We sell flying toys to beginners and want a small ducted quadcopter with a tilting camera, made for us under contract. Its hand controller with screen already exists and is bought separately.

1. Volume is 100,000 a year. The works price of the aircraft is to stay under 14 US dollars.
2. It fits within 180 x 150 x 50 mm and weighs no more than 150 g ready to fly.
3. It hovers for 0.12 h (about 7 minutes) on a charge, from one 3.7 V cell, at a mean of 29 W.
4. At 3.7 V the rotors together still lift at least 1.25 times the weight.
5. The pilot can tilt the camera from 25 degrees above the horizon to straight down. The picture must not shake with play in the drive.
6. It holds height and place by itself indoors.
7. Walls, furniture and a hand from the side must not reach the turning blades. A 5 N push from above on whatever covers them must not touch them either.
8. The battery changes without tools, cannot go in the wrong way round, and charges within 4 hours from a 5 V USB-C lead.
9. Control and picture reach 80 m in the open at 2.4 GHz.
10. There is a power button on top, and six signs that light up to show status.
11. It flies in air of up to 35 °C and still flies after a 1 m drop onto a wooden floor.
12. It meets the electric toy safety standard EN 62115.
13. The maker is a toy moulder with its own board assembly. Its presses cannot fill polycarbonate thinner than 1 mm. Final assembly is by hand with screwdrivers, so parts should go together in straight moves.

# The design

**What 120 g asks of four rotors**

I budget 120 g: 26 g for the cell, 22 g for four motors, and the rest for mouldings, boards, camera and screws. Hover then takes 1.18 N, or 0.29 N a rotor. A 55 mm propeller sweeps 2,376 mm², so the air passes at √(0.29 / (2 × 1.2 × 0.002376)) = 7.1 m/s and the ideal power is 2.1 W a rotor.

Real blades need about 2 mN m at 21,000 rpm, which is 4.4 W at each shaft and 17.6 W in all. That leaves 11 W of the 29 W for motor losses and electronics. Blades of 62 mm would just fit the size limit and save about a tenth of the ideal power. They would also make every ring longer and heavier, and with the half cages drawn here the energy already suffices: 29 W for 0.12 h is 3.5 Wh, and a 1,100 mAh cell holds 4.1 Wh.

For the drop, I take 1 m stopped within 10 mm, or 100 g. That is 118 N on the whole aircraft and 34 N from a 35 g battery pack.

**A spine between the throats**

The rotors stand at (±45, ±32) mm. A square layout at 90 mm would be 159 mm long over the guards, beyond the 150 mm allowed. A square at 64 mm would leave only 7 mm between left and right throats. With 90 by 64, the throats leave 32.8 mm between them. The spine is 31.8 mm wide there and holds boards above and a 28 mm wide battery below. Front and rear rings overlap by 2.4 mm, so each pair shares material.

The battery puts the centre of mass an estimated 2.4 mm behind the rotors' centre. Each rear rotor then carries 0.32 N and each front one 0.27 N.

**Rings, blades and half cages**

The throat is 57.2 mm across, which leaves 1.1 mm at the blade tips. A 3 mm lip leads the air in. Blades thin from 1.4 mm at the root to 0.7 mm at the tip. The maker cannot fill polycarbonate that thin, so the propellers are PA6. Growth of 1% in damp air takes under 0.3 mm of the tip gap.

The rings keep walls and furniture off the blades from the side. Above, a full cage would put ribs in the whole inflow and add mass. As drawn, I cover only the outboard half, where the aircraft meets things. Each guard spans a front and a rear ring, with ribs 1.4 mm wide and 2.7 mm deep, domed to clear the hub by 2.9 mm. It is ABS like the shell, so both keep the same size in damp air and the clips stay engaged.

**Motors on three struts**

Brushed motors would save the driver bridges, but their brushes wear. I buy 1204-size brushless motors of 10,000 rpm/V, with the propeller screwed directly to the bell. They are rated 2.3 mN m against the 2 needed in hover, or about 2.2 at the more heavily loaded rear rotors, with 3.6 at peak. The rear's 5% in hand rests on estimates, so continuous hover isn't shown there. If the windings overheat in 35 °C air, the pack must move forward or the motors grow. Two small ball bearings carry the shaft.

Each motor stands in a moulded cup on two thin struts and a wide one. If one thin strut alone carried an estimated full lift of 0.42 N over 19 mm, its stress would stay under 5 MPa. Crashes, not lift, size the struts. The wide strut carries the three motor leads in a channel underneath.

**Tilting the camera without play**

A servo on the pivot line would be simplest. But the cheeks beside the pod are only about 4 mm thick there, and the servo is 8.2 mm at its thinnest. It lies behind the pod instead and drives it through a wire link between two equal 5.5 mm cranks.

The cranks stand square to the link in mid-travel. At both ends (30 degrees up, 90 down) they are 60 degrees off, and the link's lever falls to 2.75 mm. A stop at 36 degrees up keeps the link 24 degrees short of its dead point.

A torsion spring presses the pod upward with 0.7 to 1.8 mN m and takes up the play of pins, link and gears. With at most 0.3 mN m from the pod's weight, the servo needs about 2.1 mN m and is rated 8. The link then carries at most 0.8 N.

**From the cell to the motors**

At full throttle a full cell would turn the motors at 28,000 rpm and give about 17.5 A. The firmware holds them to the 26,000 rpm they reach at 3.7 V, which takes 17.5 × (26 / 28)² = 15 A. The 20 C cell gives 22 A and the blade plug is rated 20 A. Each motor lead carries 3.0 A rms through a 4 A plug. Protection that read the drop over its own transistors would open at 42 A, or 21 A when warm, and at 42 A a fault could overheat plug and cell. So it reads a 1 mΩ sense resistor on the pack's board and opens at 17.5 mV, or 17.5 A. With 1.5 mV and 1% of tolerance that is at least 16 / 1.01 = 15.8 A and at most 19 / 0.99 = 19.2 A, below the plug's 20 A. The lower limit is only 5% above the estimated full throttle. Opening in flight would drop the aircraft, so that current has to be measured with servo and radio running. If it comes out higher, the protection needs a closer tolerance and a higher setting.

The pack slides in from the rear. A bevelled lower edge lets it enter one way only, and finger and thumb pinch two side latches to release it. Two ribs stop the case before the plug takes the push. The case is flame-retardant ABS, bulkheads close off the cell, and 1.1 mm stays free above it for swelling, or 0.6 mm over its thermistor. A 0.36 A charger behind a USB-C socket sits in the pack.

The main board carries the drivers, processor, receiver, inertial sensor, barometer and main switch. Camera, video board, servo and the downward flow camera are bought whole. Among the signal plugs, only those with the same supply have the same number of poles. Both aerials are 30 mm, a quarter wave. Air enters by the camera's bay and leaves through six slots under the waist.

**Moulds that open and shut**

At 100,000 a year every plastic housing is injection moulded in ABS, with walls of about 1 mm and mostly 1 to 1.5 degrees of draft. The price aim sets the joint. Left and right halves would need side cores for all four throats. A level joint at 20 mm height forms them in the mould's own direction. Only the rear half of the camera pod needs side cores, for its crank hole and stop lug. The guard's clips, the belly's open end and the battery case's slots lean 3 degrees, because the mould's halves shut on each other there. Film, foam and tape are die cut.

**Built upward from the frame**

Motors go into the frame first, each plug passing through a slot in its seat. Then come the belly cover from below, the main board with its battery plug, the video board, the servo and strap, and the camera pod and link. The shell carries panel, lamps and button. Its lamp lead is long enough to plug in with the shell held above the frame. Fourteen screws from below close the body. Propellers, guards and battery follow.

For service, a guard unclips and a propeller comes off with two screws.

**Check against the brief**

- Price: not costed. The level joint, the few side cores and the bought modules serve it; 49 screws work against it. Bought parts, mouldings and assembly time have to be priced against the 14 dollars before release.
- Size: met, 159.4 x 133.4 mm, and under 42 mm high with the camera raised.
- Mass: met by the budget, 120 g.
- Hover time and power: the energy suffices by calculation, using 86% of the cell; time, power and the rear motors' heat are to be tested in flight.
- Lift: to be tested first. I estimate 170 g at 3.7 V, 1.4 times the weight, and 1.3 times at the rear rotors. A pessimistic estimate of 0.31 N a rotor gives only 126 g, which would not fly usefully. Anything under 1.25 × 120 = 150 g calls for larger blades or stronger motors.
- Camera travel: met, 30 degrees up to 90 down. Steadiness is to be tested.
- Holding place: sensors are fitted; to be tested.
- Blades from the side: met for walls and furniture by closed rings; missed for a hand, whose fingers can curl over the open inboard rims. The 5 N push is to be tested; I estimate that 8 N closes the gap. The inboard half from above, and the underside, stay open to a finger, and so do 17 mm gaps between the outboard ribs. Before release, closer guards above and below, which the model doesn't have, must keep a child's finger off the blades. The spacing and depth of their ribs have to be worked out. They will cost lift and mass, and lift has only 170 / (1.25 × 120) = 1.13 times its need, so they have to be tested together with the 62 mm blades, and mass, hover time and lift, given here for the half cages, proved again.
- Battery: tool-free and keyed, met. Charging takes 1.1 / 0.36 = 3.1 h plus the final taper, about 3.5 h; to be tested.
- Radio reach: to be tested.
- Button: met. Six signs: met. Lamps switched all together could show status only by steady or blinking light, so a small driver on the lamp board reads the one signal wire and switches six lamps singly. Each lamp shines up its own shaft in the shell, 6 x 4.5 mm, and 1 mm walls keep its light off the other signs. What still strays sideways through the lens is to be tested.
- Heat: to be tested. I estimate 78 °C at the main board in 35 °C air, against 85 °C for its chips and about 80 °C for the ABS under it, so warmer air is excluded. The 2 °C left at the ABS are too few for an estimate to prove; if the test doesn't confirm them, the board needs a heat spreader or the waist larger slots. The firmware switches each bridge's transistors in turn to keep losses down.
- Drop and EN 62115: to be tested.
- Maker's limits: met. Moulded polycarbonate is 1 mm thick and, apart from threading leads and cables and winding up the tilt spring, parts go in by straight moves.

design.py (build123d, millimetres) builds the pieces and their assembly, and ends with product, the parts list, where each made piece names the folder of its shop programs. Its other words: bodies: what moves as one, the first standing still; joins: how the copies of a body hold; joints: a tree, each at 0 in the pose drawn; after: joints that move first; holds_by: the pair that keeps a setting, or hand, or load; stops: copies that meet at the end of a range; loops: pins that close a linkage; followers: pushed along until they touch; springs: their two ends; cables: drawn only; order: each copy with the way it comes from, and how far; show: about six seconds of the product at work; comes_out: pulls right out; limbs: a latch, tab or flap that bends as part of its piece; yearly: how many are made in a year; spec: the ratings, loads, sizes and flows of such a product; drives: what moves each axis; tools: tool points with their payload; balances: it walks, flies, swims or balances. Part 1 of 3:

FILE: design.py
"""Ducted camera quadcopter. The nose points to -y, so the aircraft's own left is +x."""
import functools
import math

from build123d import *


# ---- Airframe
ROTOR_X, ROTOR_Y = 45, 32
THROAT_R, DUCT_R = 28.6, 33.2
RING_BOTTOM, RING_TOP = 16.5, 24
SPLIT, BAND, TUCK = 20, 19.1, 2  # joint of shell and frame; below its band the frame tucks in
WALL, THIN = 1.1, 1.0  # walls of the upper shell and of the other mouldings
DRAFT, SHUT_OFF = 1.5, 3  # edges at which the mould's halves shut on each other lean further
COVE, ROOT_COVE = 0.5, 0.4  # radii in the inside corners of walls, and at the roots of ribs and bosses
FLOOR = RING_BOTTOM + THIN
LIP_R, EDGE_R, NOTCH_R = 3, 0.8, 2.5
INNER_LIP_R = 1.6
FRONT_GUSSET, REAR_GUSSET = 127, 122  # where the gussets leave the rings, degrees from outboard
FRONT_ROOT_X, REAR_ROOT_X, WING_ROOT = 17, 12, 8
WAIST_RISE, WAIST_REACH, WAIST_WIDTH = 6.5, 34, 44  # the saddle between two ducts climbs to the spine
# y, half width at the crease, half width at the joint, height of the crown
SPINE = [(-58.6, 11.5, 11.9, 23), (-58.1, 11.5, 12.6, 26), (-57.1, 11.5, 13.4, 29), (-55.5, 11.5, 14.2, 32), (-53, 11.4, 14.8, 35),
         (-49.5, 11.4, 15.2, 37.7), (-45, 11.3, 15.5, 39.7), (-39, 11.3, 15.8, 40.8), (-31, 11.3, 15.9, 41.1), (-21, 11.3, 16.1, 41.1),
         (-10, 11.2, 16.6, 40.6), (1, 11, 16.9, 39.7), (12, 10.7, 16.7, 38.5), (23, 10.3, 16.1, 36.9), (32, 9.9, 15.7, 35.1),
         (40, 9.4, 15.1, 33.1), (46, 8.9, 14.3, 31.1), (51, 8.4, 13.2, 29.1), (55, 7.9, 12, 27.2)]
CROWN, FLANK = 0.6, 0.03  # camber of the top; bulge of the sides as a share of their height
# y, and how far the blend between flank and deck reaches on each of them
BLEND = [(-50.5, 0.1), (-48, 1.7), (-45, 2), (-42, 1.8), (-39, 1.3), (-36, 0.9), (-33, 0.75), (-30, 0.9), (-27, 1.3), (-24, 1.8), (-20, 2.3), (-15, 2.6), (-10, 2.7), (-5, 2.7), (0, 2.7),
         (5, 2.7), (10, 2.7), (15, 2.6), (20, 2.4), (24, 2.1), (28, 1.8), (32, 1.6), (36, 1.7), (40, 2), (43, 2), (46, 1.7), (48.5, 0.1)]
BLEND_SINK = 0.1
TAIL_Y, TAIL_CORNER, TAIL_SHOULDER = 52.8, (8.6, 52.2), (13.5, 50)
BAY_Y, BAY_HALF, BAY_LIP, BAY_DRAFT = -37.2, 10.3, 37.4, 0.7  # the camera's bay between the cheeks
CHEEK_HEEL, CHEEK_TIP = -53.5, 22.6
CHEEK_ROOM = [(-52.3, 18), (-52, 28.5), (-44, 33.5), (-24, 33.5)]  # y, z of the hollow in a cheek
SHELL_SCREWS = [(15.2, -47.3), (30, 0), (8, 47.5)]
SHELL_SEATS, SHELL_PILOT_TOPS, SEAT_WALL = (17.8, 17.8, 18.3), (23.3, 24.2, 26.5), 1.1  # the rear heads sink clear of the battery
BOSS_D, PILOT_D, CLEAR_D = 3.6, 1.35, 1.9  # for 1.7 tapping screws
SMALL_BOSS_D, SMALL_PILOT_D, SMALL_CLEAR_D = 3.2, 1.1, 1.6  # for 1.4 screws
RIM_SCREWS, RIM_SCREW_R, RIM_SEAT, RIM_PILOT_TOP, RIM_NOTCH = (90, -11), 30.9, 18.55, 23.05, 3  # two screws close each ring beside its thin struts

# ---- Struts and motor cups; angles in the rear left duct, from outboard
THIN_STRUTS, WIDE_STRUT = (100, -20), 220
STRUT_FROM, STRUT_TO = (8.5, 9.3), (28.3, RING_BOTTOM)  # r, z of a strut's underside
STRUT_SLOPE = (STRUT_TO[1] - STRUT_FROM[1]) / (STRUT_TO[0] - STRUT_FROM[0])
THIN_STRUT, WIDE_SECTION = (2.6, 2.8), (5.1, 3.2)
CHANNEL, CHANNEL_END = (3.1, 2.1), 36.5  # wire way under the wide strut
WINDOW_R, WINDOW = 21.8, (7.8, 2.8)
STRUT_PAD_R, STRUT_PAD_D = 12, 2.4
PLUG_WINDOW_R, PLUG_WINDOW = 5.4, (2.2, 6.5)
VENT, VENT_X = (1.6, 7), (19, 22, 25)  # air that enters by the camera's bay leaves under the waist
TAB = (3, 1.8, 0.9)  # keeps the leads in their channel
CUP_R, CUP_BORE, CUP_BOTTOM, CUP_TOP, SEAT_Z, SEAT_T = 9.4, 8.1, 7.5, 15, 10, 1.2

# ---- Motors and propellers
BELL_D, MOTOR_H, SHAFT_D = 15, 9.5, 1.5
STATOR_D, STATOR_H, STATOR_Z, TEETH, POLES = 12, 4, 3.1, 9, 12
BEARING_D, BEARING_H, BEARING_Z, TUBE_D, BASE_D, BASE_H = 4, 2, (0.7, 5.9), 5.2, 13, 1.8  # 681X bearings
MOTOR_PCD, MOTOR_HOLES = 6.6, (60, 180, 300)  # three M1.4, the usual small outrunner's base
BASE_KEYS, BASE_SLOT, BASE_SLOT_R, SEAT_PLAY = (120, 240), 1.5, 5, 0.05  # slots in the motor's base clock it on the seat
PROP_R, HUB_D, HUB_H, PROP_SCREW_R, PROP_SEAT = 27.5, 13, 5, 4.3, 3.6
# radius, leading and trailing edge from the blade's axis, height, pitch angle, thickness
BLADE = [(4.8, 3.2, 3, 2.4, 27, 1.4), (8, 4.3, 4.1, 2.5, 23, 1.2), (11.5, 5, 4.9, 2.7, 20, 1.05), (15, 5.1, 4.8, 2.7, 18, 0.95),
         (19, 4.8, 4.4, 2.6, 15, 0.85), (23.5, 4.2, 3.6, 2.4, 12.5, 0.75), (28, 3.3, 2.6, 2.2, 10.5, 0.7)]
BLADE_EDGES, BLADE_NOSE, CAMBER = (0.6, 0.3), 0.4, 0.04  # thickness behind the leading and before the trailing edge, and their rounding as a share of it
# side in x, side in y, 1 for clockwise from above, where its first blade stands
ROTORS = {"front left": (1, -1, 1, 157), "front right": (-1, -1, -1, 208), "rear right": (-1, 1, 1, 7), "rear left": (1, 1, -1, 215)}

# ---- Guards, about the axis of the rear left duct
GUARD_R, RIB, INNER_RING_R = (33.4, 34.7), 1.4, 15.6
GUARD_Z, GUARD_T, DOME_RISE, DOME_R, RIM_FALL = 24.3, 2.7, 3.1, 19, 0.8  # depth of the ribs and height of the dome
KNEE, FORK = (-2, -1.3), (5.8, 1.6)
END_BAR, SPOKES, BRIDGE_HALF = 115, (65, -34), 2.6
CLIPS, CLIP_W, CLIP_FOOT, BARB, BARB_PLAY = (110, 33, -46), 4.2, 17.6, 0.6, 0.2

# ---- Panel and button
PANEL_Y, PANEL, PANEL_R, PANEL_SEAT = -23.3, (16.6, 21.2), 2, 39.7
FILM, FILM_R, FILM_T = (15.5, 19.9), 1.5, 0.25
LAMP_WINDOW, LAMP_BOARD, LAMP_Z, LAMP_SCREW_Y = (13, 15.5), (15, 24), 34.4, 9.8
LAMP_LEAD_X, LAMP_LEAD_PITCH = 4.6, 1.5
LAMP_SHAFT, LAMP_SPOTS = (6, 4.5), [(x, PANEL_Y + y) for y in (-5.5, 0, 5.5) for x in (-3.5, 3.5)]  # a lamp and its shaft under each sign
SMALL_BOARD_T = 0.8
BUTTON_Y, BUTTON_D, BUTTON_TOP, BUTTON_TILT = -3.5, 8, 40.15, 4.7
ARM_Z, ARM_T, ARM_W, ARM_END = 33.3, 1, 3, 14.5  # the button's spring arm
SWITCH, SWITCH_H, SWITCH_TRAVEL, SWITCH_LEG = (4.5, 4.5, 3), 9, 0.25, (2.8, 1.5)

# ---- Camera pod, drawn with its lens along +z and +y up
PIVOT_Y, PIVOT_Z, PIN_D, PIN_END, PIN_PLAY = -46.5, 28.5, 3, 11.7, 0.2
COLLARS, COLLAR_END = {1: 4, -1: 6}, 10.05  # by side; the larger carries the bias spring
POD_W, POD_R, POD_BACK, POD_BACK_R, POD_CHAMFER = 17.8, 9.2, 8.3, 5, 1.3
BARREL_D, BARREL_END, BEZEL_D, BEZEL_SEAT, LENS_D, GLASS_D = 17.4, 11.1, 13, 9.1, 7, 8.6
POD_PEGS, CAMERA, CAMERA_H, CAMERA_Z = [(-5.6, 6.2), (5.6, -6.2)], 8.5, 5.7, 3.2
BEZEL_RELIEF = 10.6  # the seat is open this wide, clear of the gate on the bezel's back
TILT_RANGE = (-30, 90)
# The servo turns the pod through a parallelogram of two cranks and a wire link
SERVO, SERVO_AT, SERVO_AXIS_Y, SERVO_LUG_X = (16, 16, 8.2), (-2.3, -23, 24.4), -27, 4.5
CRANK, LINK_D, LINK_PLAY, LINK_X, LINK_LEG, LINK_BEND = 5.5, 0.8, 0.1, 9.4, 2.8, 0.9
LINK_L = math.hypot(SERVO_AXIS_Y - PIVOT_Y, SERVO_AT[2] - PIVOT_Z)
LINK_ANGLE = math.degrees(math.atan2(SERVO_AT[2] - PIVOT_Z, SERVO_AXIS_Y - PIVOT_Y))
CRANK_ANGLE = LINK_ANGLE + 90 - sum(TILT_RANGE) / 2
# A lug on the pod's right side meets a plate on the frame 24 degrees before the link's dead point
STOP_TILT, LUG_R, LUG_D, STOP_X, STOP_T, STOP_Y, STOP_TOP = -36, 6.2, 1.8, -9.65, 1.1, (-5.7, 1.5), 23.6
LUG_ANGLE = -math.degrees(math.acos((STOP_Y[1] + LUG_D / 2) / LUG_R)) - STOP_TILT
# A torsion spring between plate and lug presses the pod upward with 0.7 to 1.8 N mm, and so takes up the play of pins, link and gears
SPRING_WIRE, SPRING_R, SPRING_PITCH, SPRING_LEG, SPRING_X, SPRING_PRELOAD = 0.25, 3.5, 0.27, 5.5, -9.93, 100
SPRING_WRAP = 3 * 360 + 90 + LUG_ANGLE - math.degrees(math.acos((SPRING_R + (SPRING_WIRE + LUG_D) / 2) / LUG_R))
RIBBON_X, RIBBON_W = -1.8, 6  # the camera's flat cable loops between the servo's lug and its strap
SERVO_PAD, SQUEEZE = (4, 14, 1.5), 1 / 3
STRAP_X, STRAP_Z, STRAP_T, STRAP_SCREW_Y = -7.3, SERVO_AT[2] + SERVO[2] / 2 + SERVO_PAD[2] * (1 - SQUEEZE), 1.1, 10.2

# ---- Boards
BOARD, BOARD_Y, BOARD_Z, BOARD_T, BOARD_CORNER = (24, 55), 17, 20.6, 1, 1.5
BOARD_TOP = BOARD_Z + BOARD_T
BOARD_SCREWS = [(9.6, -8.1), (9.6, 42.1)]
MOTOR_SOCKET_X, MOTOR_SOCKET_Y = 8.7, {-1: -0.8, 1: 12}
SIGNAL_SOCKETS = {"servo": (-9.2, 24.3, 3), "flow": (-9.2, 33.3, 4), "video": (9.2, 24.6, 5), "lamp": (9.2, 33.3, 3)}  # x, y, poles; only plugs with the same supply are alike
POWER_PADS, POWER_HOLE, POWER_LEAD_D = [(2, -8.3), (5.2, -8.3)], 1.6, 1.8  # plus, minus
PLUG_GRIP, SIGNAL_PLUG_TOP = 0.04, 6.3
ANTENNA_PAD, BAROMETER_AT = (0, 43), (0, 17.8)
VIDEO, VIDEO_Y, VIDEO_PAD, PAD_R = (22, 20), 10, (10, 6, 4), 1
FOAM_D, FOAM_BORE = 7.6, 3.6

# ---- Belly and battery
FOOT_H = 1.5
BELLY_HALF, BELLY_Y, CHIN_Y, CHIN_Z = 15.4, (-26.3, 40), -37, 8.8
CHIN_SCREW, EAR_SCREW, EAR_T, BELLY_PEG = (12.1, -33.2), (17.4, 48.3), 1.2, (15.7, 2)
KEEPER_X, KEEPER_Y, KEEPER_Z = (14.6, 16.6), (36, 50), 13  # two arms run on behind the bay to the ears, and keep the battery's catches
PACK_STOP_X = 11.4
FEET = [(9.5, -19), (9.5, 34)]
FLOW_AT, FLOW = (-3.8, -31.6), (7, 7, 3.2)
PLUG_X, PLUG_Y, PLUG_BODY, BLADE_Z, BLADE_PITCH = 5.2, -27.75, (6.4, 6), 13.4, 3
PACK_HALF, PACK_Y, PACK_Z, PACK_R = 14, (-24.5, 53.5), (2.7, 16.3), 2
PACK_KEY, PACK_PLAY = 2.4, 0.2  # one lower edge is bevelled, so that the pack goes in one way only
CELL, CELL_Y, CELL_LEADS = (25, 48, 10), 15.9, [(-6.6, -12.1), (-3.2, -12.1)]  # 1.1 stays free above the cell for swelling; plus, minus
BULKHEAD_T, BULKHEAD_Y = 1.1, [CELL_Y + way * (CELL[1] / 2 + 0.85) for way in (-1, 1)]
TAPE = (18, 44, 0.5)
THERMISTOR, THERMISTOR_AT, THERMISTOR_PADS = (3.6, 10, 0.5), (-8.6, -2), [(-10.6, -15.2), (-8.9, -15.2)]
PACK_BOARD, PACK_BOARD_Y, PACK_BOARD_Z, PACK_SCREWS = (25, 13.6), -16.5, 10.8, [(10.3, -20.5), (-10.3, -12.2)]
USB_X, USB = -6.2, (9, 3.3)  # USB type C receptacle
CHARGE_LAMP = (0.4, -20.6)
SENSE_AT = (1.2, -12.1)  # the protection's sense resistor, beside the cell's minus lead
# Behind the cell's compartment each side wall is a ribbed latch: finger and thumb pinch both and draw the pack out
LATCH_Y, LATCH_Z, LATCH_SLOT, LATCH_STOP, GRIP_PITCH = (43, 50.3), (4.7, 15), 1.1, 1.3, 1.6
CATCH_X, CATCH_Y, CATCH_Z, CATCH_PLAY = 15.3, 46, 13.6, 0.25


# ---- Helpers
def lean(height, angle=DRAFT):
    return height * math.tan(math.radians(angle))


def polar(r, angle, x=0, y=0):
    return (x + r * math.cos(math.radians(angle)), y + r * math.sin(math.radians(angle)))


def both(spots):
    """The spots on the +x side, and their twins on the -x side."""
    return [(side * x, y) for x, y in spots for side in (1, -1)]


def shell_screws():
    """x, y, the height of the head's seat and the top of the pilot hole."""
    return [(x, y, seat, top) for spot, seat, top in zip(SHELL_SCREWS, SHELL_SEATS, SHELL_PILOT_TOPS) for x, y in both([spot])]


def post(x, y, z0, z1, d, draft=1.0):
    """A round boss or core pin: d across at z0, drafted toward z1."""
    base = Plane((x, y, z0), x_dir=(1, 0, 0), z_dir=(0, 0, z1 - z0))
    if not draft:
        return Solid.make_cylinder(d / 2, abs(z1 - z0), base)
    return Solid.make_cone(d / 2, d / 2 - lean(abs(z1 - z0), draft), abs(z1 - z0), base)


def pin(x0, x1, y, z, d):
    """A cylinder along x."""
    return Solid.make_cylinder(d / 2, abs(x1 - x0), Plane((x0, y, z), x_dir=(0, 1, 0), z_dir=(x1 - x0, 0, 0)))


def block(x, y, z0, z1, size, r=0.0, draft=1.0):
    """A pad or pocket with corner radius r: size across at z0, drafted toward z1."""
    with BuildPart() as pad:
        with BuildSketch(Plane((x, y, z0), x_dir=(1, 0, 0), z_dir=(0, 0, z1 - z0))):
            RectangleRounded(*size, r) if r else Rectangle(*size)
        extrude(amount=abs(z1 - z0), taper=draft)
    return pad.part


def prism(points, plane, start, end):
    """An outline on a plane, drawn out along its normal."""
    with BuildPart() as bar:
        with BuildSketch(plane.offset(start)):
            with BuildLine():
                Polyline(*points, close=True)
            make_face()
        extrude(amount=end - start, dir=plane.z_dir)
    return bar.part


def turned(points, sweep=360):
    """An (r, z) outline revolved about z, evenly to both sides of +x."""
    with BuildPart() as ring:
        with BuildSketch(Plane.XZ.rotated((0, 0, -sweep / 2))):
            with BuildLine():
                Polyline(*points, close=True)
            make_face()
        revolve(axis=Axis.Z, revolution_arc=sweep)
    return ring.part


def pilot(x, y, z0, z1, d):
    """A cored hole with a lead-in at its mouth, z0."""
    way = math.copysign(0.25, z1 - z0)
    return turned([(0, z0 - way), (d / 2 + 0.4, z0 - way), (d / 2, z0 + way), (d / 2 - lean(abs(z1 - z0), 0.5), z1), (0, z1)]).moved(Location((x, y)))


def at_ducts(shape, angle=0):
    """A feature drawn about the axis of the rear left duct (+x outboard, +y away from the waist), at all four ducts."""
    rear = shape.moved(Location((ROTOR_X, ROTOR_Y), angle))
    left = [rear, rear.mirror(Plane.XZ)]
    return left + [one.mirror(Plane.YZ) for one in left]


# ---- Skin of the airframe
def gusset_y(angle, x):
    """Where the tangent that leaves a ring at this angle crosses x."""
    nx, ny = polar(1, angle)
    return ROTOR_Y + (DUCT_R - nx * (x - ROTOR_X)) / ny


@functools.cache
def plan(whole):
    """The outline at the joint: of the whole frame, or of the two rings and gussets on the +x side."""
    front_x, front_y = polar(DUCT_R, FRONT_GUSSET, ROTOR_X, ROTOR_Y)
    front, rear = (front_x, -front_y), polar(DUCT_R, REAR_GUSSET, ROTOR_X, ROTOR_Y)
    front_root, rear_root = (FRONT_ROOT_X, -gusset_y(FRONT_GUSSET, FRONT_ROOT_X)), (REAR_ROOT_X, gusset_y(REAR_GUSSET, REAR_ROOT_X))
    notch = (ROTOR_X + math.sqrt(DUCT_R**2 - ROTOR_Y**2), 0)
    with BuildSketch() as outline:
        with BuildLine() as line:
            Line(front_root, front)
            ThreePointArc(front, (ROTOR_X + DUCT_R, -ROTOR_Y), notch)
            ThreePointArc(notch, (ROTOR_X + DUCT_R, ROTOR_Y), rear)
            Line(rear, rear_root)
            if whole:
                Line(rear_root, TAIL_CORNER)
                mirror(line.edges(), Plane.YZ)
                ThreePointArc(TAIL_CORNER, (0, TAIL_Y), both([TAIL_CORNER])[1])
                Line(*both([front_root]))
            else:
                Polyline(rear_root, (WING_ROOT, rear_root[1]), (WING_ROOT, front_root[1]), front_root)
        make_face()
        corners = both([notch, front_root, rear_root]) if whole else [notch, front_root, rear_root, (WING_ROOT, front_root[1]), (WING_ROOT, rear_root[1])]
        fillet([outline.vertices().sort_by_distance(corner)[0] for corner in corners], NOTCH_R)
    face = outline.face()
    return face if face.normal_at().Z > 0 else -face


def deck_height(x, y):
    climb = max(0, (FRONT_ROOT_X + WAIST_REACH - x) / WAIST_REACH) ** 3
    return RING_TOP + WAIST_RISE * climb * max(0, 1 - (y / WAIST_WIDTH) ** 2) ** 3


@functools.cache
def wing(inset=0.0):
    """The two ducts of the +x side with their bell mouths; with an inset, the room inside them."""
    foot, reach = SPLIT - (0.5 if inset else 0), ROTOR_Y + DUCT_R + 4.5
    with BuildPart() as deck:
        for x in range(WING_ROOT - 2, ROTOR_X + 40, 6):
            sink = inset * math.hypot(1, deck_height(x - 0.5, 0) - deck_height(x + 0.5, 0))
            spots = [(y, deck_height(x, y) - sink) for y in (reach * k / 10 for k in range(-10, 11))]
            with BuildSketch(Plane.YZ.offset(x)):
                with BuildLine():
                    add(Edge.make_spline(spots, parameters=list(range(len(spots)))))
                    Polyline(spots[-1], (reach, foot - 1), (-reach, foot - 1), spots[0])
                make_face()
        loft()
    with BuildPart() as ducts:
        with BuildSketch(Plane.XY.offset(foot)):
            add(plan(False))
            if inset:
                offset(amount=-inset, kind=Kind.INTERSECTION)
        extrude(amount=22, taper=DRAFT)
        add(deck.part, mode=Mode.INTERSECT)
        top = ducts.faces().filter_by(GeomType.BSPLINE).sort_by(SortBy.AREA)[-1]
        fillet(top.edges(), COVE if inset else EDGE_R)
        throat = post(0, 0, foot, foot + 22, 2 * (THROAT_R + inset), -2 if inset else -DRAFT)
        add([throat.moved(Location((ROTOR_X, side * ROTOR_Y))) for side in (1, -1)], mode=Mode.SUBTRACT)
        top = ducts.faces().filter_by(GeomType.BSPLINE).sort_by(SortBy.AREA)[-1]
        fillet([edge for mouth in top.inner_wires() for edge in mouth.edges()], INNER_LIP_R if inset else LIP_R)
    return ducts.part


@functools.cache
def spine(inset=0.0):
    """The crowned spine with its creases and cheeks; with an inset, the room inside it."""
    foot = SPLIT - 1
    (corner_x, corner_y), (shoulder_x, shoulder_y) = TAIL_CORNER, TAIL_SHOULDER
    side_x, side_y = 2 * shoulder_x - corner_x, 2 * shoulder_y - corner_y
    with BuildPart() as body:
        for y, crease, width, top in SPINE[4 if inset else 0:]:
            high = top - CROWN - SPLIT
            flank = [(crease - 0.8 * inset, top - CROWN - inset), ((crease + width) / 2 + FLANK * high - inset, SPLIT + high / 2), (width - inset + 0.1, foot)]
            with BuildSketch(Plane.XZ.offset(-y)) as section:
                with BuildLine():
                    ThreePointArc(both(flank)[1], (0, top - inset), flank[0])
                    ThreePointArc(*flank)
                    Line(*both(flank)[4:])
                    ThreePointArc(*both(flank)[5::-2])
                make_face()
                if inset:
                    fillet(section.vertices().group_by(Axis.Y)[-1], COVE)
        loft()
        with BuildSketch(Plane.XY.offset(SPLIT - (0.5 if inset else 0))):
            with BuildLine():
                ThreePointArc(TAIL_CORNER, (0, TAIL_Y), (-corner_x, corner_y))
                Polyline((-corner_x, corner_y), (-side_x, side_y), (-side_x, -70), (side_x, -70), (side_x, side_y), TAIL_CORNER)
            make_face()
            if inset:
                offset(amount=-inset, kind=Kind.INTERSECTION)
        extrude(amount=25, taper=3, mode=Mode.INTERSECT)
    return body.part


def blend():
    """The cove in which the deck of the +x side runs up into the spine's flank."""
    on_deck = lambda x, y: wing().find_intersection_points(Axis((x, y, 50), (0, 0, -1)))[0]
    on_flank = lambda y, z: spine().find_intersection_points(Axis((ROTOR_X, y, z), (-1, 0, 0)))[0]
    with BuildPart() as cove:
        for y, reach in BLEND:
            corner = Vector(WING_ROOT + 5, y)
            for _ in range(6):
                corner = on_flank(y, on_deck(corner.X, y)[0].Z)[0]
            ends = [on_flank(y, corner.Z + reach), on_deck(corner.X + reach, y)]
            top, foot = [(spot.X - BLEND_SINK * normal.X, spot.Z - BLEND_SINK * normal.Z) for spot, normal in ends]
            with BuildSketch(Plane.XZ.offset(-y)):
                with BuildLine():
                    Bezier(top, (corner.X, corner.Z), foot)
                    Polyline(foot, (corner.X - WALL / 2, corner.Z - WALL / 2), top)
                make_face()
        loft()
    return cove.part


# ---- Upper shell
@functools.cache
def shell_skin():
    with BuildPart() as skin:
        add([spine(), wing(), wing().mirror(Plane.YZ)])
        cove = blend()
        add([cove, cove.mirror(Plane.YZ)])
        seat = tuple(size + 0.3 for size in PANEL)
        add(block(0, PANEL_Y, PANEL_SEAT, PANEL_SEAT + 0.6, seat, PANEL_R + 0.1, -3), mode=Mode.SUBTRACT)
        add(block(0, PANEL_Y, PANEL_SEAT + 0.45, PANEL_SEAT + 2.5, PANEL, PANEL_R, -45), mode=Mode.SUBTRACT)
    return skin.part


def bay(top, grow=0.0):
    """The opening between the cheeks, narrower toward its top."""
    return block(0, BAY_Y - 15, SPLIT - 0.6, top, (2 * (BAY_HALF + grow), 30 + 2 * grow), 2 + grow, BAY_DRAFT if not grow else -0.5)


def cheek_ramp():
    """The cheeks' undersides rise to their tips."""
    side = prism([(CHEEK_HEEL + 1, SPLIT - 0.5), (SPINE[0][0] - 1, CHEEK_TIP + 0.4), (SPINE[0][0] - 1.4, SPLIT - 0.5)], Plane.YZ, -BAY_HALF - 6, BAY_HALF + 6)
    return side & block(0, CHEEK_HEEL, SPLIT - 1, CHEEK_TIP + 1, (2 * BAY_HALF + 11, 20), 0, 2 * SHUT_OFF)


def under_rim():
    return block(0, 0, SPLIT - 4, SPLIT, (2 * (ROTOR_X + DUCT_R + 5), 2 * (ROTOR_Y + DUCT_R + 5)), 0, 0)


@functools.cache
def shell_hollow():
    """All that is hollow in the shell or open through it."""
    roof = max(row[3] for row in SPINE) + 1
    with BuildPart() as hollow:
        add([spine(WALL), wing(WALL), wing(WALL).mirror(Plane.YZ)])
        # Inner walls of the cheeks, solid above their hollow; the left one runs on beside the tilt link
        add(bay(roof, THIN), mode=Mode.SUBTRACT)
        over_cheek = CHEEK_ROOM[:-1] + [(BAY_Y + 0.5, CHEEK_ROOM[-1][1]), (BAY_Y + 0.9, roof), (-60, roof), (-60, CHEEK_ROOM[0][1])]
        add(prism(over_cheek, Plane.YZ, -BAY_HALF - 6, BAY_HALF + 6), mode=Mode.SUBTRACT)
        add(block(BAY_HALF + 0.4, (BAY_Y + CHEEK_ROOM[-1][0]) / 2 - 1, 24, roof, (0.95, CHEEK_ROOM[-1][0] - BAY_Y + 2), 0, -0.8), mode=Mode.SUBTRACT)
        add(block(BAY_HALF + 2.7, (BAY_Y + CHEEK_ROOM[-1][0]) / 2 - 1, CHEEK_ROOM[-1][1], roof, (4.6, CHEEK_ROOM[-1][0] - BAY_Y + 2), 0, -1), mode=Mode.SUBTRACT)
        # Ledge under the panel; posts for the lamp board and the button's arm; screw bosses
        add(block(0, PANEL_Y, PANEL_SEAT - THIN, roof, tuple(size + 2 * THIN for size in PANEL), PANEL_R + THIN, -10), mode=Mode.SUBTRACT)
        # Six walled shafts lead each lamp's light to its own sign
        add(block(0, PANEL_Y, LAMP_Z + SMALL_BOARD_T + 0.2, roof, tuple(size + 2 * THIN for size in LAMP_WINDOW), 1.5, -1), mode=Mode.SUBTRACT)
        add([block(x, y, LAMP_Z + SMALL_BOARD_T, roof, LAMP_SHAFT, 0.5, 1) for x, y in LAMP_SPOTS])
        small = [(0, PANEL_Y + way * LAMP_SCREW_Y, LAMP_Z + SMALL_BOARD_T, 3.7) for way in (1, -1)] + [(0, BUTTON_Y + ARM_END, ARM_Z + ARM_T, 3.6)]
        add([post(x, y, z, roof, SMALL_BOSS_D, -1) for x, y, z, _ in small], mode=Mode.SUBTRACT)
        add([pilot(x, y, z, z + deep, SMALL_PILOT_D) for x, y, z, deep in small])
        # Pads in the rings for the rim screws
        for angle in RIM_SCREWS:
            add(at_ducts(block(RIM_SCREW_R, 0, SPLIT - 1, RING_TOP, (4, SMALL_BOSS_D), 0, -1), angle), mode=Mode.SUBTRACT)
            add(at_ducts(pilot(RIM_SCREW_R, 0, SPLIT, RIM_PILOT_TOP, SMALL_PILOT_D), angle))
        add(under_rim())
        add([post(x, y, seat + SEAT_WALL, top + 5, BOSS_D, -0.7) for x, y, seat, top in shell_screws()], mode=Mode.SUBTRACT)
        add([pilot(x, y, seat + SEAT_WALL, top, PILOT_D) for x, y, seat, top in shell_screws()])
        # The camera's bay, open to the inside under its lip; slots that take the pod's pins
        add(bay(roof))
        add(block(0, BAY_Y, SPLIT - 0.6, BAY_LIP, (2 * BAY_HALF, 5.1), 0, BAY_DRAFT))
        seat = (PIN_D + PIN_PLAY) / 2
        add(prism([(PIVOT_Y - seat, PIVOT_Z), (PIVOT_Y + seat, PIVOT_Z), (PIVOT_Y + seat + 0.15, SPLIT + 0.5), (PIVOT_Y + seat + 0.6, SPLIT - 0.1),
                   (PIVOT_Y - seat - 0.6, SPLIT - 0.1), (PIVOT_Y - seat - 0.15, SPLIT + 0.5)], Plane.YZ, -PIN_END - 0.4, PIN_END + 0.4))
        add(pin(-PIN_END - 0.4, PIN_END + 0.4, PIVOT_Y, PIVOT_Z, 2 * seat))
        add(cheek_ramp())
        add(post(0, BUTTON_Y, BUTTON_TOP - 3, roof, BUTTON_D + 0.65, 2))
    return hollow.part


@functools.cache
def make_upper_shell():
    with BuildPart() as shell:
        add(shell_skin())
        # The screw bosses reach down into the frame
        add([post(x, y, seat + 0.5, SPLIT + 0.5, BOSS_D + 1, 0) for x, y, seat, _ in shell_screws()])
        add(shell_hollow(), mode=Mode.SUBTRACT)
    return shell.part


# ---- Lower frame
def strut_z(r):
    """Height of a strut's underside."""
    return STRUT_FROM[1] + STRUT_SLOPE * (r - STRUT_FROM[0])


def sloping_bar(r0, r1, width, low, high, edge=0.0, across=0.0):
    """A drafted bar that climbs with the struts along +x, from low to high above their underside."""
    with BuildPart() as bar:
        with BuildSketch(Plane.YZ.offset(r0)) as section:
            with Locations((across, strut_z(r0) + low)):
                Trapezoid(width, high - low, 90 - 2, align=(Align.CENTER, Align.MIN))
            if edge:
                fillet(section.vertices().group_by(Axis.Y)[-1], edge)
        extrude(amount=(r1 - r0) * math.hypot(1, STRUT_SLOPE), dir=(1, 0, STRUT_SLOPE))
    return bar.part


@functools.cache
def wire_channel():
    """From the motor's base, under the wide strut and through the ring into the waist."""
    with BuildPart() as way:
        add(sloping_bar(CUP_BORE - 2.5, CHANNEL_END, CHANNEL[0] + 0.2, -3.5, CHANNEL[1]))
        add(block(CHANNEL_END / 2, 0, CUP_BOTTOM - 1, SPLIT - 1.1, (CHANNEL_END - 0.2, 10), 0, 1), mode=Mode.INTERSECT)
    return way.part


def wire_tab(low=0.0, high=TAB[2]):
    return sloping_bar(WINDOW_R - TAB[0] / 2, WINDOW_R + TAB[0] / 2, TAB[1] + 0.6, low, high, across=CHANNEL[0] / 2 - TAB[1] / 2 + 0.3)


def strut_window():
    return block(WINDOW_R, 0, strut_z(WINDOW_R) + 0.5, SPLIT + 1, WINDOW, 0, -1)


def seat_rib(reach):
    """Runs in from the cup's wall to this radius, with a lead-in on its end and on both sides."""
    half, foot, eaves, top = BASE_SLOT / 2 - SEAT_PLAY, SEAT_Z - 0.1, SEAT_Z + 0.9, SEAT_Z + 1.5
    side = prism([(reach, foot), (reach, eaves), (reach + 0.6, top), (CUP_BORE + 0.3, top), (CUP_BORE + 0.3, foot)], Plane.XZ, -1, 1)
    return side & prism([(half, foot), (half, eaves), (half - 0.4, top + 0.1), (0.4 - half, top + 0.1), (-half, eaves), (-half, foot)], Plane.YZ, 0, CUP_R)


@functools.cache
def motor_mount():
    """A cup with its three struts, the wide one along +x."""
    with BuildPart() as mount:
        waist = strut_z(CUP_R) + 0.3
        add(turned([(0, SEAT_Z - SEAT_T), (CUP_BORE - 0.7, SEAT_Z - SEAT_T), (CUP_BORE - 0.5, CUP_BOTTOM), (CUP_R - 0.7, CUP_BOTTOM), (CUP_R - 0.1, CUP_BOTTOM + 0.7),
                    (CUP_R, waist), (CUP_R - 0.1, CUP_TOP - 0.2), (CUP_R - 0.3, CUP_TOP), (CUP_BORE + 0.4, CUP_TOP), (CUP_BORE + 0.1, CUP_TOP - 0.3), (CUP_BORE, SEAT_Z), (0, SEAT_Z)]))
        fillet(mount.edges().filter_by_position(Axis.Z, SEAT_Z - 0.01, SEAT_Z + 0.01), COVE)
        thin = sloping_bar(CUP_BORE + 0.3, THROAT_R + 0.6, THIN_STRUT[0], 0, THIN_STRUT[1], 1.1)
        add([thin.rotate(Axis.Z, angle - WIDE_STRUT) for angle in THIN_STRUTS])
        add(sloping_bar(CUP_BORE + 0.2, THROAT_R + 0.3, WIDE_SECTION[0], 0, WIDE_SECTION[1], 0.9))
        add(strut_window(), mode=Mode.SUBTRACT)
        pad_top = strut_z(STRUT_PAD_R + STRUT_PAD_D / 2) + WIDE_SECTION[1] + 0.05
        add(post(STRUT_PAD_R, 0, pad_top - 1.2, pad_top, STRUT_PAD_D, 2))
        # Three ribs centre the motor's base and two clock it
        add([seat_rib(BASE_D / 2 + SEAT_PLAY).rotate(Axis.Z, angle) for angle in MOTOR_HOLES])
        add([seat_rib(BASE_SLOT_R + 0.2).rotate(Axis.Z, angle) for angle in BASE_KEYS])
        add([post(*polar(MOTOR_PCD / 2, angle), SEAT_Z - 2, SEAT_Z + 1, SMALL_CLEAR_D, -1) for angle in MOTOR_HOLES], mode=Mode.SUBTRACT)
        add(post(0, 0, SEAT_Z - 2, SEAT_Z + 1, 2.6, -1), mode=Mode.SUBTRACT)
        # The motor's plug passes through the seat
        add(block(PLUG_WINDOW_R, 0, SEAT_Z - SEAT_T - 0.1, SEAT_Z + 0.1, PLUG_WINDOW, 0.5, 0), mode=Mode.SUBTRACT)
    return mount.part


def tray(inset, z0, z1, taper):
    """The frame's outline, inset at z0 and drawn down to z1."""
    with BuildPart() as pan:
        with BuildSketch(Plane.XY.offset(z0).rotated((0, 180, 0))):
            add(plan(True))
            if inset:
                offset(amount=-inset, kind=Kind.INTERSECTION)
        extrude(amount=z0 - z1, taper=taper)
    return pan.part


def clip_notch():
    """Lets a guard's barb hook under the shell's rim, and cores out the pad behind it."""
    return block(DUCT_R, 0, RING_BOTTOM - 1, SPLIT + 0.1, (2.2, CLIP_W + 1.2), 0, 2) + block(DUCT_R - 1.5, 0, RING_BOTTOM - 1, SPLIT - THIN, (3.8, CLIP_W + 0.6), 0, 2)


def rim_notch():
    """Sinks a rim screw's head into the ring's underside, and is open outward."""
    return block(RIM_SCREW_R + 1.5, 0, RING_BOTTOM - 1, RIM_SEAT, (RIM_NOTCH + 3.1, RIM_NOTCH + 0.1), RIM_NOTCH / 2, 1)


def tilt_stop():
    """A plate beside the pod, tied to the right pin's post: its rear edge stops the pod's lug, and its nose carries the spring's leg."""
    front, rear = (PIVOT_Y + y for y in STOP_Y)
    with BuildPart() as plate:
        add(block(STOP_X - 0.3, (front + rear) / 2, SPLIT, FLOOR, (STOP_T + 0.6, rear - front)))
        add(block(STOP_X, (front + rear) / 2, SPLIT, STOP_TOP, (STOP_T, rear - front)))
        add(block(STOP_X, front + 0.8, SPLIT, PIVOT_Z - SPRING_R - SPRING_WIRE / 2, (STOP_T, 1.6)))
        add(block(-BAY_HALF, PIVOT_Y, SPLIT, STOP_TOP, (1, PIN_D)))
    return plate.part


def frame_openings():
    """Holes in the floor for the battery plug, the flow camera's lead, the belly's pegs and the cooling air."""
    vents = [block(x, y, RING_BOTTOM - 0.5, FLOOR + 0.5, VENT, 0.7, -2) for x, y in both([(x, 0) for x in VENT_X])]
    return vents + [block(PLUG_X, PLUG_Y, RING_BOTTOM - 0.5, FLOOR + 0.5, tuple(size + 0.15 for size in PLUG_BODY), 0, -2),
            block(PLUG_X, PLUG_Y + PLUG_BODY[1] / 2 + 2, RING_BOTTOM - 0.5, FLOOR + 0.5, (BLADE_PITCH + 1, 4.8), 0, -2),
            block(FLOW_AT[0] - 0.6, PLUG_Y + 1, RING_BOTTOM - 0.5, FLOOR + 0.5, (5.6, 5), 1, -2)] + [post(x, y, RING_BOTTOM - 0.5, FLOOR + 0.5, 1.75, -2) for x, y in both([BELLY_PEG])]


def frame_pockets():
    """What is cored from below: counterbores of the shell and rim screws, and pilots of the belly screws."""
    return ([post(x, y, RING_BOTTOM - 1, seat, BOSS_D + 0.1, 1.5) for x, y, seat, _ in shell_screws()]
            + [pilot(x, y, RING_BOTTOM, RING_BOTTOM + 4.5, PILOT_D) for x, y in both([CHIN_SCREW, EAR_SCREW])]
            + [notch for angle in RIM_SCREWS for notch in at_ducts(rim_notch(), angle)])


@functools.cache
def make_lower_frame():
    servo_x, servo_y, servo_z = SERVO_AT
    with BuildPart() as room:
        add(tray(THIN - 0.3, SPLIT + 0.5, FLOOR, 31.5))
        add(at_ducts(post(0, 0, SPLIT + 1, FLOOR - 1, 2 * (THROAT_R + THIN), -2)), mode=Mode.SUBTRACT)
        add(block(0, BAY_Y - 15, SPLIT + 1, FLOOR - 1, (2 * (BAY_HALF + THIN), 30 + 2 * THIN), 1.5, -2), mode=Mode.SUBTRACT)
        fillet(room.edges().group_by(Axis.Z)[0], COVE)
        for angle in CLIPS:
            add(at_ducts(block(DUCT_R - 2, 0, SPLIT + 1, FLOOR - 1, (5, CLIP_W + 2.6), 0, -2), angle), mode=Mode.SUBTRACT)
        for angle in RIM_SCREWS:
            add(at_ducts(block(DUCT_R - 2, 0, SPLIT + 1, FLOOR - 1, (5, RIM_NOTCH + 2 * THIN), 0, -2), angle), mode=Mode.SUBTRACT)
    with BuildPart() as frame:
        add(tray(0, SPLIT, BAND, DRAFT))
        add(tray(lean(SPLIT - BAND), BAND, RING_BOTTOM, math.degrees(math.atan2(TUCK, BAND - RING_BOTTOM))))
        add(room.part, mode=Mode.SUBTRACT)
        add(at_ducts(post(0, 0, SPLIT, RING_BOTTOM - 1, 2 * THROAT_R, DRAFT)), mode=Mode.SUBTRACT)
        add(block(0, BAY_Y - 15, SPLIT + 0.2, RING_BOTTOM - 1, (2 * BAY_HALF, 30), 0.6, -DRAFT), mode=Mode.SUBTRACT)
        add(at_ducts(motor_mount(), WIDE_STRUT))
        add(at_ducts(wire_channel(), WIDE_STRUT), mode=Mode.SUBTRACT)
        add(at_ducts(wire_tab(), WIDE_STRUT))
        # At each guard clip a notch, and a peg above that locates the shell's ring
        for angle in CLIPS:
            add(at_ducts(clip_notch(), angle), mode=Mode.SUBTRACT)
            add(at_ducts(block((THROAT_R + DUCT_R) / 2, 0, SPLIT, SPLIT + 1.2, (2.1, 2.6), 0, 12), angle))
        # Screw seats and bosses
        add([post(x, y, FLOOR - 0.1, seat + SEAT_WALL, BOSS_D + 2, 2) for x, y, seat, _ in shell_screws()])
        add([post(x, y, FLOOR - 0.1, RING_BOTTOM + 5.4, BOSS_D) for x, y in both([CHIN_SCREW, EAR_SCREW])])
        add([post(x, y, FLOOR - 0.1, BOARD_Z, SMALL_BOSS_D + 0.1) for x, y in both(BOARD_SCREWS)])
        add([post(STRAP_X, servo_y + way * STRAP_SCREW_Y, FLOOR - 0.1, STRAP_Z, BOSS_D, 0.8) for way in (1, -1)])
        # The servo's cradle: two saddles with horns, a stop behind its case and one before its front lug
        ends, rest = SERVO[1] / 2 + 0.1, servo_z - SERVO[2] / 2
        for x in (servo_x - 6.5, servo_x + 2):
            add(block(x, servo_y, FLOOR - 0.1, rest + 2.5, (1.1, 2 * ends + 2.4)))
            add(block(x, servo_y, rest, rest + 3, (3, 2 * ends), 0, -5), mode=Mode.SUBTRACT)
        add(block(servo_x - SERVO[0] / 2 - 0.65, servo_y, FLOOR - 0.1, rest + 2.5, (1.1, 6)))
        add(block(servo_x + SERVO_LUG_X + 1.2, servo_y - ends - 2.2, FLOOR - 0.1, rest + 2.5, (1.2, 2.4)))
        # Posts that close the pod's pin slots from below
        for side in (1, -1):
            add(block(side * (BAY_HALF + 0.75), PIVOT_Y, FLOOR, PIVOT_Z - 1.2, (1.3, PIN_D + 0.2), 0, 0.8))
        add(pin(-PIN_END - 1, PIN_END + 1, PIVOT_Y, PIVOT_Z, PIN_D + PIN_PLAY), mode=Mode.SUBTRACT)
        add(tilt_stop())
        add(frame_pockets(), mode=Mode.SUBTRACT)
        for angle in RIM_SCREWS:
            add(at_ducts(post(RIM_SCREW_R, 0, SPLIT + 0.5, RIM_SEAT - 0.5, SMALL_CLEAR_D + 0.05), angle), mode=Mode.SUBTRACT)
        add([post(x, y, seat + SEAT_WALL + 1, RING_BOTTOM, CLEAR_D + 0.1) for x, y, seat, _ in shell_screws()], mode=Mode.SUBTRACT)
        add([pilot(x, y, BOARD_Z, FLOOR - 0.35, SMALL_PILOT_D) for x, y in both(BOARD_SCREWS)], mode=Mode.SUBTRACT)
        add([pilot(STRAP_X, servo_y + way * STRAP_SCREW_Y, STRAP_Z, STRAP_Z - 6, SMALL_PILOT_D + 0.05) for way in (1, -1)], mode=Mode.SUBTRACT)
        add(frame_openings(), mode=Mode.SUBTRACT)
    return frame.part


# ---- Guard
def dome(low, high, fall=0.0):
    """What lies between two heights above the guard's domed underside, about a duct's axis; with a fall, the top curves on down across the rim."""
    inner, outer = GUARD_R
    with BuildPart() as cap:
        with BuildSketch(Plane.XZ.rotated((0, 0, 180))):
            with BuildLine():
                sides = []
                for z, edge, drop in ((GUARD_Z + low, inner - 0.3, 0), (GUARD_Z + high, outer + 0.2 if fall else inner - 0.3, fall)):
                    sides.append([(0, z + DOME_RISE), (outer + 6, z - drop)])
                    Line(sides[-1][0], (DOME_R, z + DOME_RISE))
                    TangentArc((DOME_R, z + DOME_RISE), (edge, z - drop), tangent=(1, 0))
                    Line((edge, z - drop), sides[-1][1])
                for ends in zip(*sides):
                    Line(*ends)
            make_face()
        revolve(axis=Axis.Z)
    return cap.part


@functools.cache
def guard_lattice():
    """One lobe and half of the bridge, about the duct's axis."""
    inner, outer = GUARD_R
    far_end = polar(45, END_BAR, *KNEE)
    with BuildSketch() as covered:
        edge_x, edge_y = polar(RIB / 2, END_BAR + 90)
        corner = (KNEE[0] - RIB / 2, KNEE[1] - lean(RIB / 2, (END_BAR - 90) / 2))
        Polygon((corner[0], -40), (45, -40), (45, 45), (far_end[0] + edge_x, far_end[1] + edge_y), corner, align=None)
    with BuildSketch() as lattice:
        Circle(outer)
        Circle(inner, mode=Mode.SUBTRACT)
        with BuildSketch():
            Circle(INNER_RING_R + RIB / 2)
            Circle(INNER_RING_R - RIB / 2, mode=Mode.SUBTRACT)
        stem = math.degrees(math.atan2(FORK[1] - KNEE[1], FORK[0] - KNEE[0]))
        bars = [(KNEE, END_BAR, 40), (KNEE, -90, 40), (KNEE, stem, math.dist(KNEE, FORK))] + [(FORK, angle, 40) for angle in SPOKES]
        for start, angle, length in bars:
            with Locations(Location(polar(length / 2, angle, *start), angle)):
                SlotCenterToCenter(length, RIB)
        Circle(outer, mode=Mode.INTERSECT)
        # The bridge between the lobes ends in a round notch
        notch_r = 2.9
        notch_x = math.sqrt((outer + notch_r) ** 2 - ROTOR_Y**2)
        touch = (notch_x * outer / (outer + notch_r), -ROTOR_Y * outer / (outer + notch_r))
        inside = math.sqrt(inner**2 - (ROTOR_Y - BRIDGE_HALF) ** 2)
        with BuildLine():
            Polyline(touch, (inside, BRIDGE_HALF - ROTOR_Y), (-5, BRIDGE_HALF - ROTOR_Y), (-5, -ROTOR_Y - 4), (notch_x - notch_r, -ROTOR_Y - 4), (notch_x - notch_r, -ROTOR_Y))
            RadiusArc((notch_x - notch_r, -ROTOR_Y), touch, notch_r)
        make_face()
        add(covered.sketch, mode=Mode.INTERSECT)
        fillet([corner for window in lattice.face().inner_wires() for corner in window.vertices()], 0.7)
    return lattice.sketch


def clip_width():
    """A guard clip's leg narrows toward its barb."""
    foot, top = [(CLIP_W / 2 + lean(z - (CLIP_FOOT + GUARD_Z) / 2, SHUT_OFF), z) for z in (CLIP_FOOT - 1, GUARD_Z + 3)]
    return prism(both([foot])[::-1] + both([top]), Plane.YZ, THROAT_R, GUARD_R[1] + 1)


@functools.cache
def make_guard():
    inner, outer = GUARD_R
    with BuildPart() as clip:
        hook = SPLIT - BARB_PLAY
        add(turned([(inner, GUARD_Z + 0.3), (outer - 0.05, GUARD_Z + 0.3), (outer - 0.3, CLIP_FOOT), (DUCT_R + 0.2, CLIP_FOOT), (DUCT_R - BARB, hook - 0.6),
                    (DUCT_R - BARB, hook), (DUCT_R + 0.08, hook)], 12))
        add(clip_width(), mode=Mode.INTERSECT)
        # A pad on each side of the leg rests on the duct's lip
        pad = turned([(DUCT_R - 0.9, RING_TOP), (inner + 0.4, RING_TOP), (inner + 0.4, GUARD_Z + 0.9), (DUCT_R - 0.85, GUARD_Z + 0.9)], 2.2)
        add([pad.rotate(Axis.Z, way * 5.4) for way in (1, -1)])
    with BuildPart() as lobe:
        with BuildSketch(Plane.XY.offset(GUARD_Z - 0.1)):
            add(guard_lattice())
        extrude(amount=GUARD_T + DOME_RISE + 0.5, taper=1)
        add(dome(0, GUARD_T, RIM_FALL), mode=Mode.INTERSECT)
        add([clip.part.rotate(Axis.Z, angle) for angle in CLIPS])
    with BuildPart() as guard:
        add(lobe.part.moved(Location((ROTOR_X, ROTOR_Y))))
        split(bisect_by=Plane.XZ, keep=Keep.BOTTOM)
        mirror(about=Plane.XZ)
    return guard.part


# ---- Propellers
def blade_line(row, lift):
    """Leading edge, middle and trailing edge of a clockwise blade's section, lifted by a share of its thickness."""
    _, lead, trail, z, pitch, thick = row
    middle, lift = (trail - lead) / 2, lift / math.cos(math.radians(pitch + 5))
    return [(-lead, z + lean(lead, pitch) + lift * BLADE_EDGES[0]), (middle, z - lean(middle, pitch) + CAMBER * (lead + trail) + lift * thick), (trail, z - lean(trail, pitch) + lift * BLADE_EDGES[1])]


def hub_pockets():
    """The hub is cored out on both sides of its screws."""
    with BuildPart() as pockets:
        add(post(0, 0, -0.5, HUB_H - 1.2, HUB_D - 2.3, 1.5))
        add(block(0, 0, -1, HUB_H, (4.6, HUB_D), 0, -1.5), mode=Mode.SUBTRACT)
    return pockets.part

@functools.cache
def make_propeller_cw():
    with BuildPart() as blade:
        for row in BLADE:
            upper, lower, camber = blade_line(row, 0.5), blade_line(row, -0.5), blade_line(row, 0)
            with BuildSketch(Plane.YZ.offset(row[0])):
                with BuildLine():
                    ThreePointArc(*upper)
                    ThreePointArc(upper[2], (camber[2][0] + BLADE_NOSE * BLADE_EDGES[1], camber[2][1]), lower[2])
                    ThreePointArc(*lower[::-1])
                    ThreePointArc(lower[0], (camber[0][0] - BLADE_NOSE * BLADE_EDGES[0], camber[0][1]), upper[0])
                make_face()
        loft()
        # The tip follows the duct, and is rounded at its leading corner
        with BuildSketch(Plane.XY.offset(-1)):
            with BuildLine():
                lead, trail = polar(PROP_R, -2), polar(PROP_R, 4.5)
                ThreePointArc(lead, (PROP_R, 0), trail)
                TangentArc(trail, (PROP_R - 2.4, 3.9), tangent=polar(1, 94.5))
                Polyline((PROP_R - 2.4, 3.9), (PROP_R - 8, 8), (0, 8), (0, -8), (PROP_R - 10, -8), (PROP_R - 3.6, -4.8))
                TangentArc(lead, (PROP_R - 3.6, -4.8), tangent=polar(1, -92))
            make_face()
        extrude(amount=HUB_H + 3, dir=(0, 0, 1), mode=Mode.INTERSECT)
    with BuildPart() as propeller:
        add(turned([(0, 0), (HUB_D / 2, 0), (HUB_D / 2 - 0.05, HUB_H - 0.25), (HUB_D / 2 - 0.3, HUB_H), (0, HUB_H)]).rotate(Axis.Z, 60))
        with PolarLocations(0, 3):
            add(blade.part)
        add(hub_pockets(), mode=Mode.SUBTRACT)
        add(pilot(0, 0, 0, HUB_H + 0.1, SHAFT_D + 0.12), mode=Mode.SUBTRACT)
        for way in (1, -1):
            add(post(0, way * PROP_SCREW_R, PROP_SEAT, HUB_H + 1, 2.8, -1), mode=Mode.SUBTRACT)
            add(post(0, way * PROP_SCREW_R, -0.5, HUB_H, SMALL_CLEAR_D, 0.5), mode=Mode.SUBTRACT)
    return propeller.part


@functools.cache
def make_propeller_ccw():
    with BuildPart() as propeller:
        add(make_propeller_cw())
        mirror(about=Plane.XZ, mode=Mode.REPLACE)
    return propeller.part


# ---- Camera pod
def drum(inset=0.0):
    """The front half's drum about the pivot, with its lens barrel; with an inset, the room inside."""
    half, r, corner = POD_W / 2 - inset, POD_R - inset, POD_CHAMFER - 0.55 * inset
    with BuildPart() as body:
        add(turned([(0, -half - 0.3), (r - corner - 0.3, -half - 0.3), (r, corner - half), (r, half - corner), (r - corner - 0.3, half + 0.3), (0, half + 0.3)]).rotate(Axis.Y, 90))
        add(block(0, 0, 0, 6.5 if inset else BARREL_END, (2 * half, 30)), mode=Mode.INTERSECT)
        add(post(0, 0, 0, BEZEL_SEAT - inset if inset else BARREL_END, BARREL_D - 2 * inset))
    return body.part


def pod_back(inset=0.0):
    """The rear half's body; with an inset, the room inside."""
    with BuildPart() as body:
        add(block(0, 0, 0, inset - POD_BACK, (POD_W - 2 * inset, 2 * (POD_R - inset))))
        fillet(body.edges().group_by(Axis.Z)[0].filter_by(Axis.X), POD_BACK_R - inset)
        sides = body.faces().sort_by(Axis.X)
        chamfer([edge for face in (sides[0], sides[-1]) for edge in face.edges() if edge.center().Z < -0.1], POD_CHAMFER - 0.55 * inset)
    return body.part


@functools.cache
def pod_front_hollow():
    with BuildPart() as hollow:
        add(drum(WALL))
        add([post(x, y, -0.5, BARREL_END, 3.2, -1) for x, y in POD_PEGS], mode=Mode.SUBTRACT)
        add([pilot(x, y, 0, 2.6, 1.5) for x, y in POD_PEGS])
        # Four stepped ribs seat the camera module
        rib = prism([(LENS_D / 2 + 0.3, CAMERA_Z + 2.6), (CAMERA / 2 + 0.05, CAMERA_Z + 2.6), (CAMERA / 2 + 0.1, CAMERA_Z + 0.9), (CAMERA / 2 + 0.5, CAMERA_Z + 0.4),
                     (POD_R, CAMERA_Z + 0.4), (POD_R, BEZEL_SEAT), (LENS_D / 2 + 0.2, BEZEL_SEAT)], Plane.XZ, -1, 1) & block(0, 0, CAMERA_Z, BARREL_END, (30, 1.15), 0, -1)
        add([rib.rotate(Axis.Z, angle) for angle in range(0, 360, 90)], mode=Mode.SUBTRACT)
        add([pin(side * (POD_W / 2 - THIN - 0.5), side * (POD_W / 2 + 0.3), 0, 0, collar + 0.15) for side, collar in COLLARS.items()])
    return hollow.part


@functools.cache
def pod_front_skin():
    with BuildPart() as skin:
        add(drum())
        chamfer(skin.edges().group_by(Axis.Z)[-1], 0.3)
        add(turned([(0, BEZEL_SEAT), (BEZEL_D / 2 + 0.05, BEZEL_SEAT), (BEZEL_D / 2 + 0.1, BARREL_END - 0.5), (BEZEL_D / 2 + 0.9, BARREL_END + 0.3), (0, BARREL_END + 0.3)]), mode=Mode.SUBTRACT)
        add(post(0, 0, BEZEL_SEAT - WALL, BEZEL_SEAT + 0.1, BEZEL_RELIEF, -DRAFT), mode=Mode.SUBTRACT)
        notch = block(BARREL_D / 2 - 1, 0, BARREL_END - 0.35, BARREL_END + 1, (4, 1), 0, -10)
        add([notch.rotate(Axis.Z, angle) for angle in range(45, 360, 90)], mode=Mode.SUBTRACT)
    return skin.part


@functools.cache
def make_pod_front():
    with BuildPart() as front:
        add(pod_front_skin())
        add(pod_front_hollow(), mode=Mode.SUBTRACT)
    return front.part


def crank_hole():
    """Takes the tilt link's leg in the pod's left side."""
    back, up = polar(CRANK, CRANK_ANGLE)
    r, mouth = (LINK_D + LINK_PLAY) / 2, POD_W / 2
    hole = turned([(0, LINK_X - LINK_LEG - 0.3), (r, LINK_X - LINK_LEG - 0.3), (r + 0.01, mouth - 0.4), (r + 0.45, mouth + 0.05), (0, mouth + 0.05)])
    return hole.rotate(Axis.Y, 90).moved(Location((0, up, -back)))


def cable_slot():
    return block(RIBBON_X, 1.1 - POD_BACK_R - 1.6, -2, -POD_BACK - 1, (RIBBON_W + 0.9, 1.8), 0, 2)


@functools.cache
def pod_rear_hollow():
    back, up = polar(CRANK, CRANK_ANGLE)
    with BuildPart() as hollow:
        add(pod_back(THIN))
        add([post(x, y, 0.5, -POD_BACK, 2.9, -1) for x, y in POD_PEGS], mode=Mode.SUBTRACT)
        add(block(POD_W / 2 - 1.4, up, 1.3 - back, -POD_BACK, (3.6, 2.6), 0, -1), mode=Mode.SUBTRACT)
        add(cable_slot())
    return hollow.part


@functools.cache
def make_pod_rear():
    with BuildPart() as rear:
        add(pod_back())
        add(pod_rear_hollow(), mode=Mode.SUBTRACT)
        for side, collar in COLLARS.items():
            add(turned([(0, POD_W / 2 - THIN + 0.1), (collar / 2, POD_W / 2 - THIN + 0.1), (collar / 2, COLLAR_END), (PIN_D / 2, COLLAR_END),
                        (PIN_D / 2, PIN_END - 0.3), (PIN_D / 2 - 0.3, PIN_END), (0, PIN_END)]).rotate(Axis.Y, side * 90))
        back, up = polar(LUG_R, LUG_ANGLE)
        add(pin(0.5 - POD_W / 2, 0.1 - COLLAR_END, up, -back, LUG_D))
        # Pegs for the front half
        add([post(x, y, 0, 2.2, 1.42) for x, y in POD_PEGS])
        add(crank_hole(), mode=Mode.SUBTRACT)
    return rear.part


@functools.cache
def make_lens_bezel():
    glass = GLASS_D / 2 + 0.05
    with BuildPart() as bezel:
        add(turned([(2.7, 0), (BEZEL_D / 2, 0), (BEZEL_D / 2 - 0.03, WALL), (glass + 1, WALL), (glass + 0.8, WALL + 0.7), (glass + 0.1, WALL + 0.7), (glass, WALL), (3.3, WALL), (2.75, WALL / 2)]))
    return bezel.part


def make_lens_window():
    with BuildPart() as window:
        with BuildSketch():
            Circle(GLASS_D / 2)
        extrude(amount=0.5)
    return window.part


def make_camera_module():
    with BuildPart() as camera:
        add(block(0, 0, 0, 2.6, (CAMERA, CAMERA), 0.5, 0))
        add(post(0, 0, 2.6, CAMERA_H, LENS_D, 0))
        add(post(0, 0, CAMERA_H + 0.01, CAMERA_H - 0.8, 4.4, 55), mode=Mode.SUBTRACT)
    return camera.part


# ---- Tilt drive
def make_servo_case():
    length, width, high = SERVO
    axis_y = SERVO_AXIS_Y - SERVO_AT[1]
    with BuildPart() as case:
        Box(*SERVO)
        fillet(case.edges().filter_by(Axis.X), 0.5)
        with Locations((SERVO_LUG_X, 0, 0)):
            Box(1, width + 6, high - 1)
        add([pin(0, length / 2, way * (width / 2 + 1.6), 0, 1.5) for way in (1, -1)], mode=Mode.SUBTRACT)
        add(pin(length / 2, length / 2 + 0.6, axis_y, 0, 6.6))
        add(pin(length / 2 - 4, length / 2 + 1, axis_y, 0, 3.06), mode=Mode.SUBTRACT)
    return case.part


def make_servo_horn():
    """Output shaft with its arm along +y; x is measured from the case's face."""
    face = LINK_X - 0.7 - SERVO_AT[0] - SERVO[0] / 2
    with BuildPart() as horn:
        add([pin(-3.95, 1, 0, 0, 3), pin(0.65, face, 0, 0, 4.6)])
        with BuildSketch(Plane.YZ.offset(face)):
            with Locations((CRANK / 2, 0)):
                SlotCenterToCenter(CRANK, 3)
            with Locations((CRANK, 0)):
                Circle((LINK_D + LINK_PLAY) / 2, mode=Mode.SUBTRACT)
        extrude(amount=-1.4)
    return horn.part


def make_tilt_link():
    """A wire staple along +y, its legs toward -x."""
    with BuildPart() as link:
        with BuildLine() as path:
            FilletPolyline((-LINK_LEG, 0), (0, 0), (0, LINK_L), (-LINK_LEG, LINK_L), radius=LINK_BEND)
        with BuildSketch(Plane.YZ.offset(-LINK_LEG)):
            Circle(LINK_D / 2)
        sweep(path=path.line)
    return link.part


def spring_path():
    """The bias spring's wire, wound about z: the frame's leg, the coils and the pod's leg."""
    coils = Edge.make_helix(SPRING_PITCH, SPRING_PITCH * SPRING_WRAP / 360, SPRING_R).rotate(Axis.Z, -90)
    return Wire([Edge.make_line(coils @ 0 - (coils % 0) * SPRING_LEG, coils @ 0), coils, Edge.make_line(coils @ 1, coils @ 1 + (coils % 1) * SPRING_LEG)])


def make_tilt_spring():
    path = spring_path()
    with BuildPart() as spring:
        with BuildSketch(Plane(path @ 0, z_dir=path % 0)):
            Circle(SPRING_WIRE / 2)
        sweep(path=path)
    return spring.part
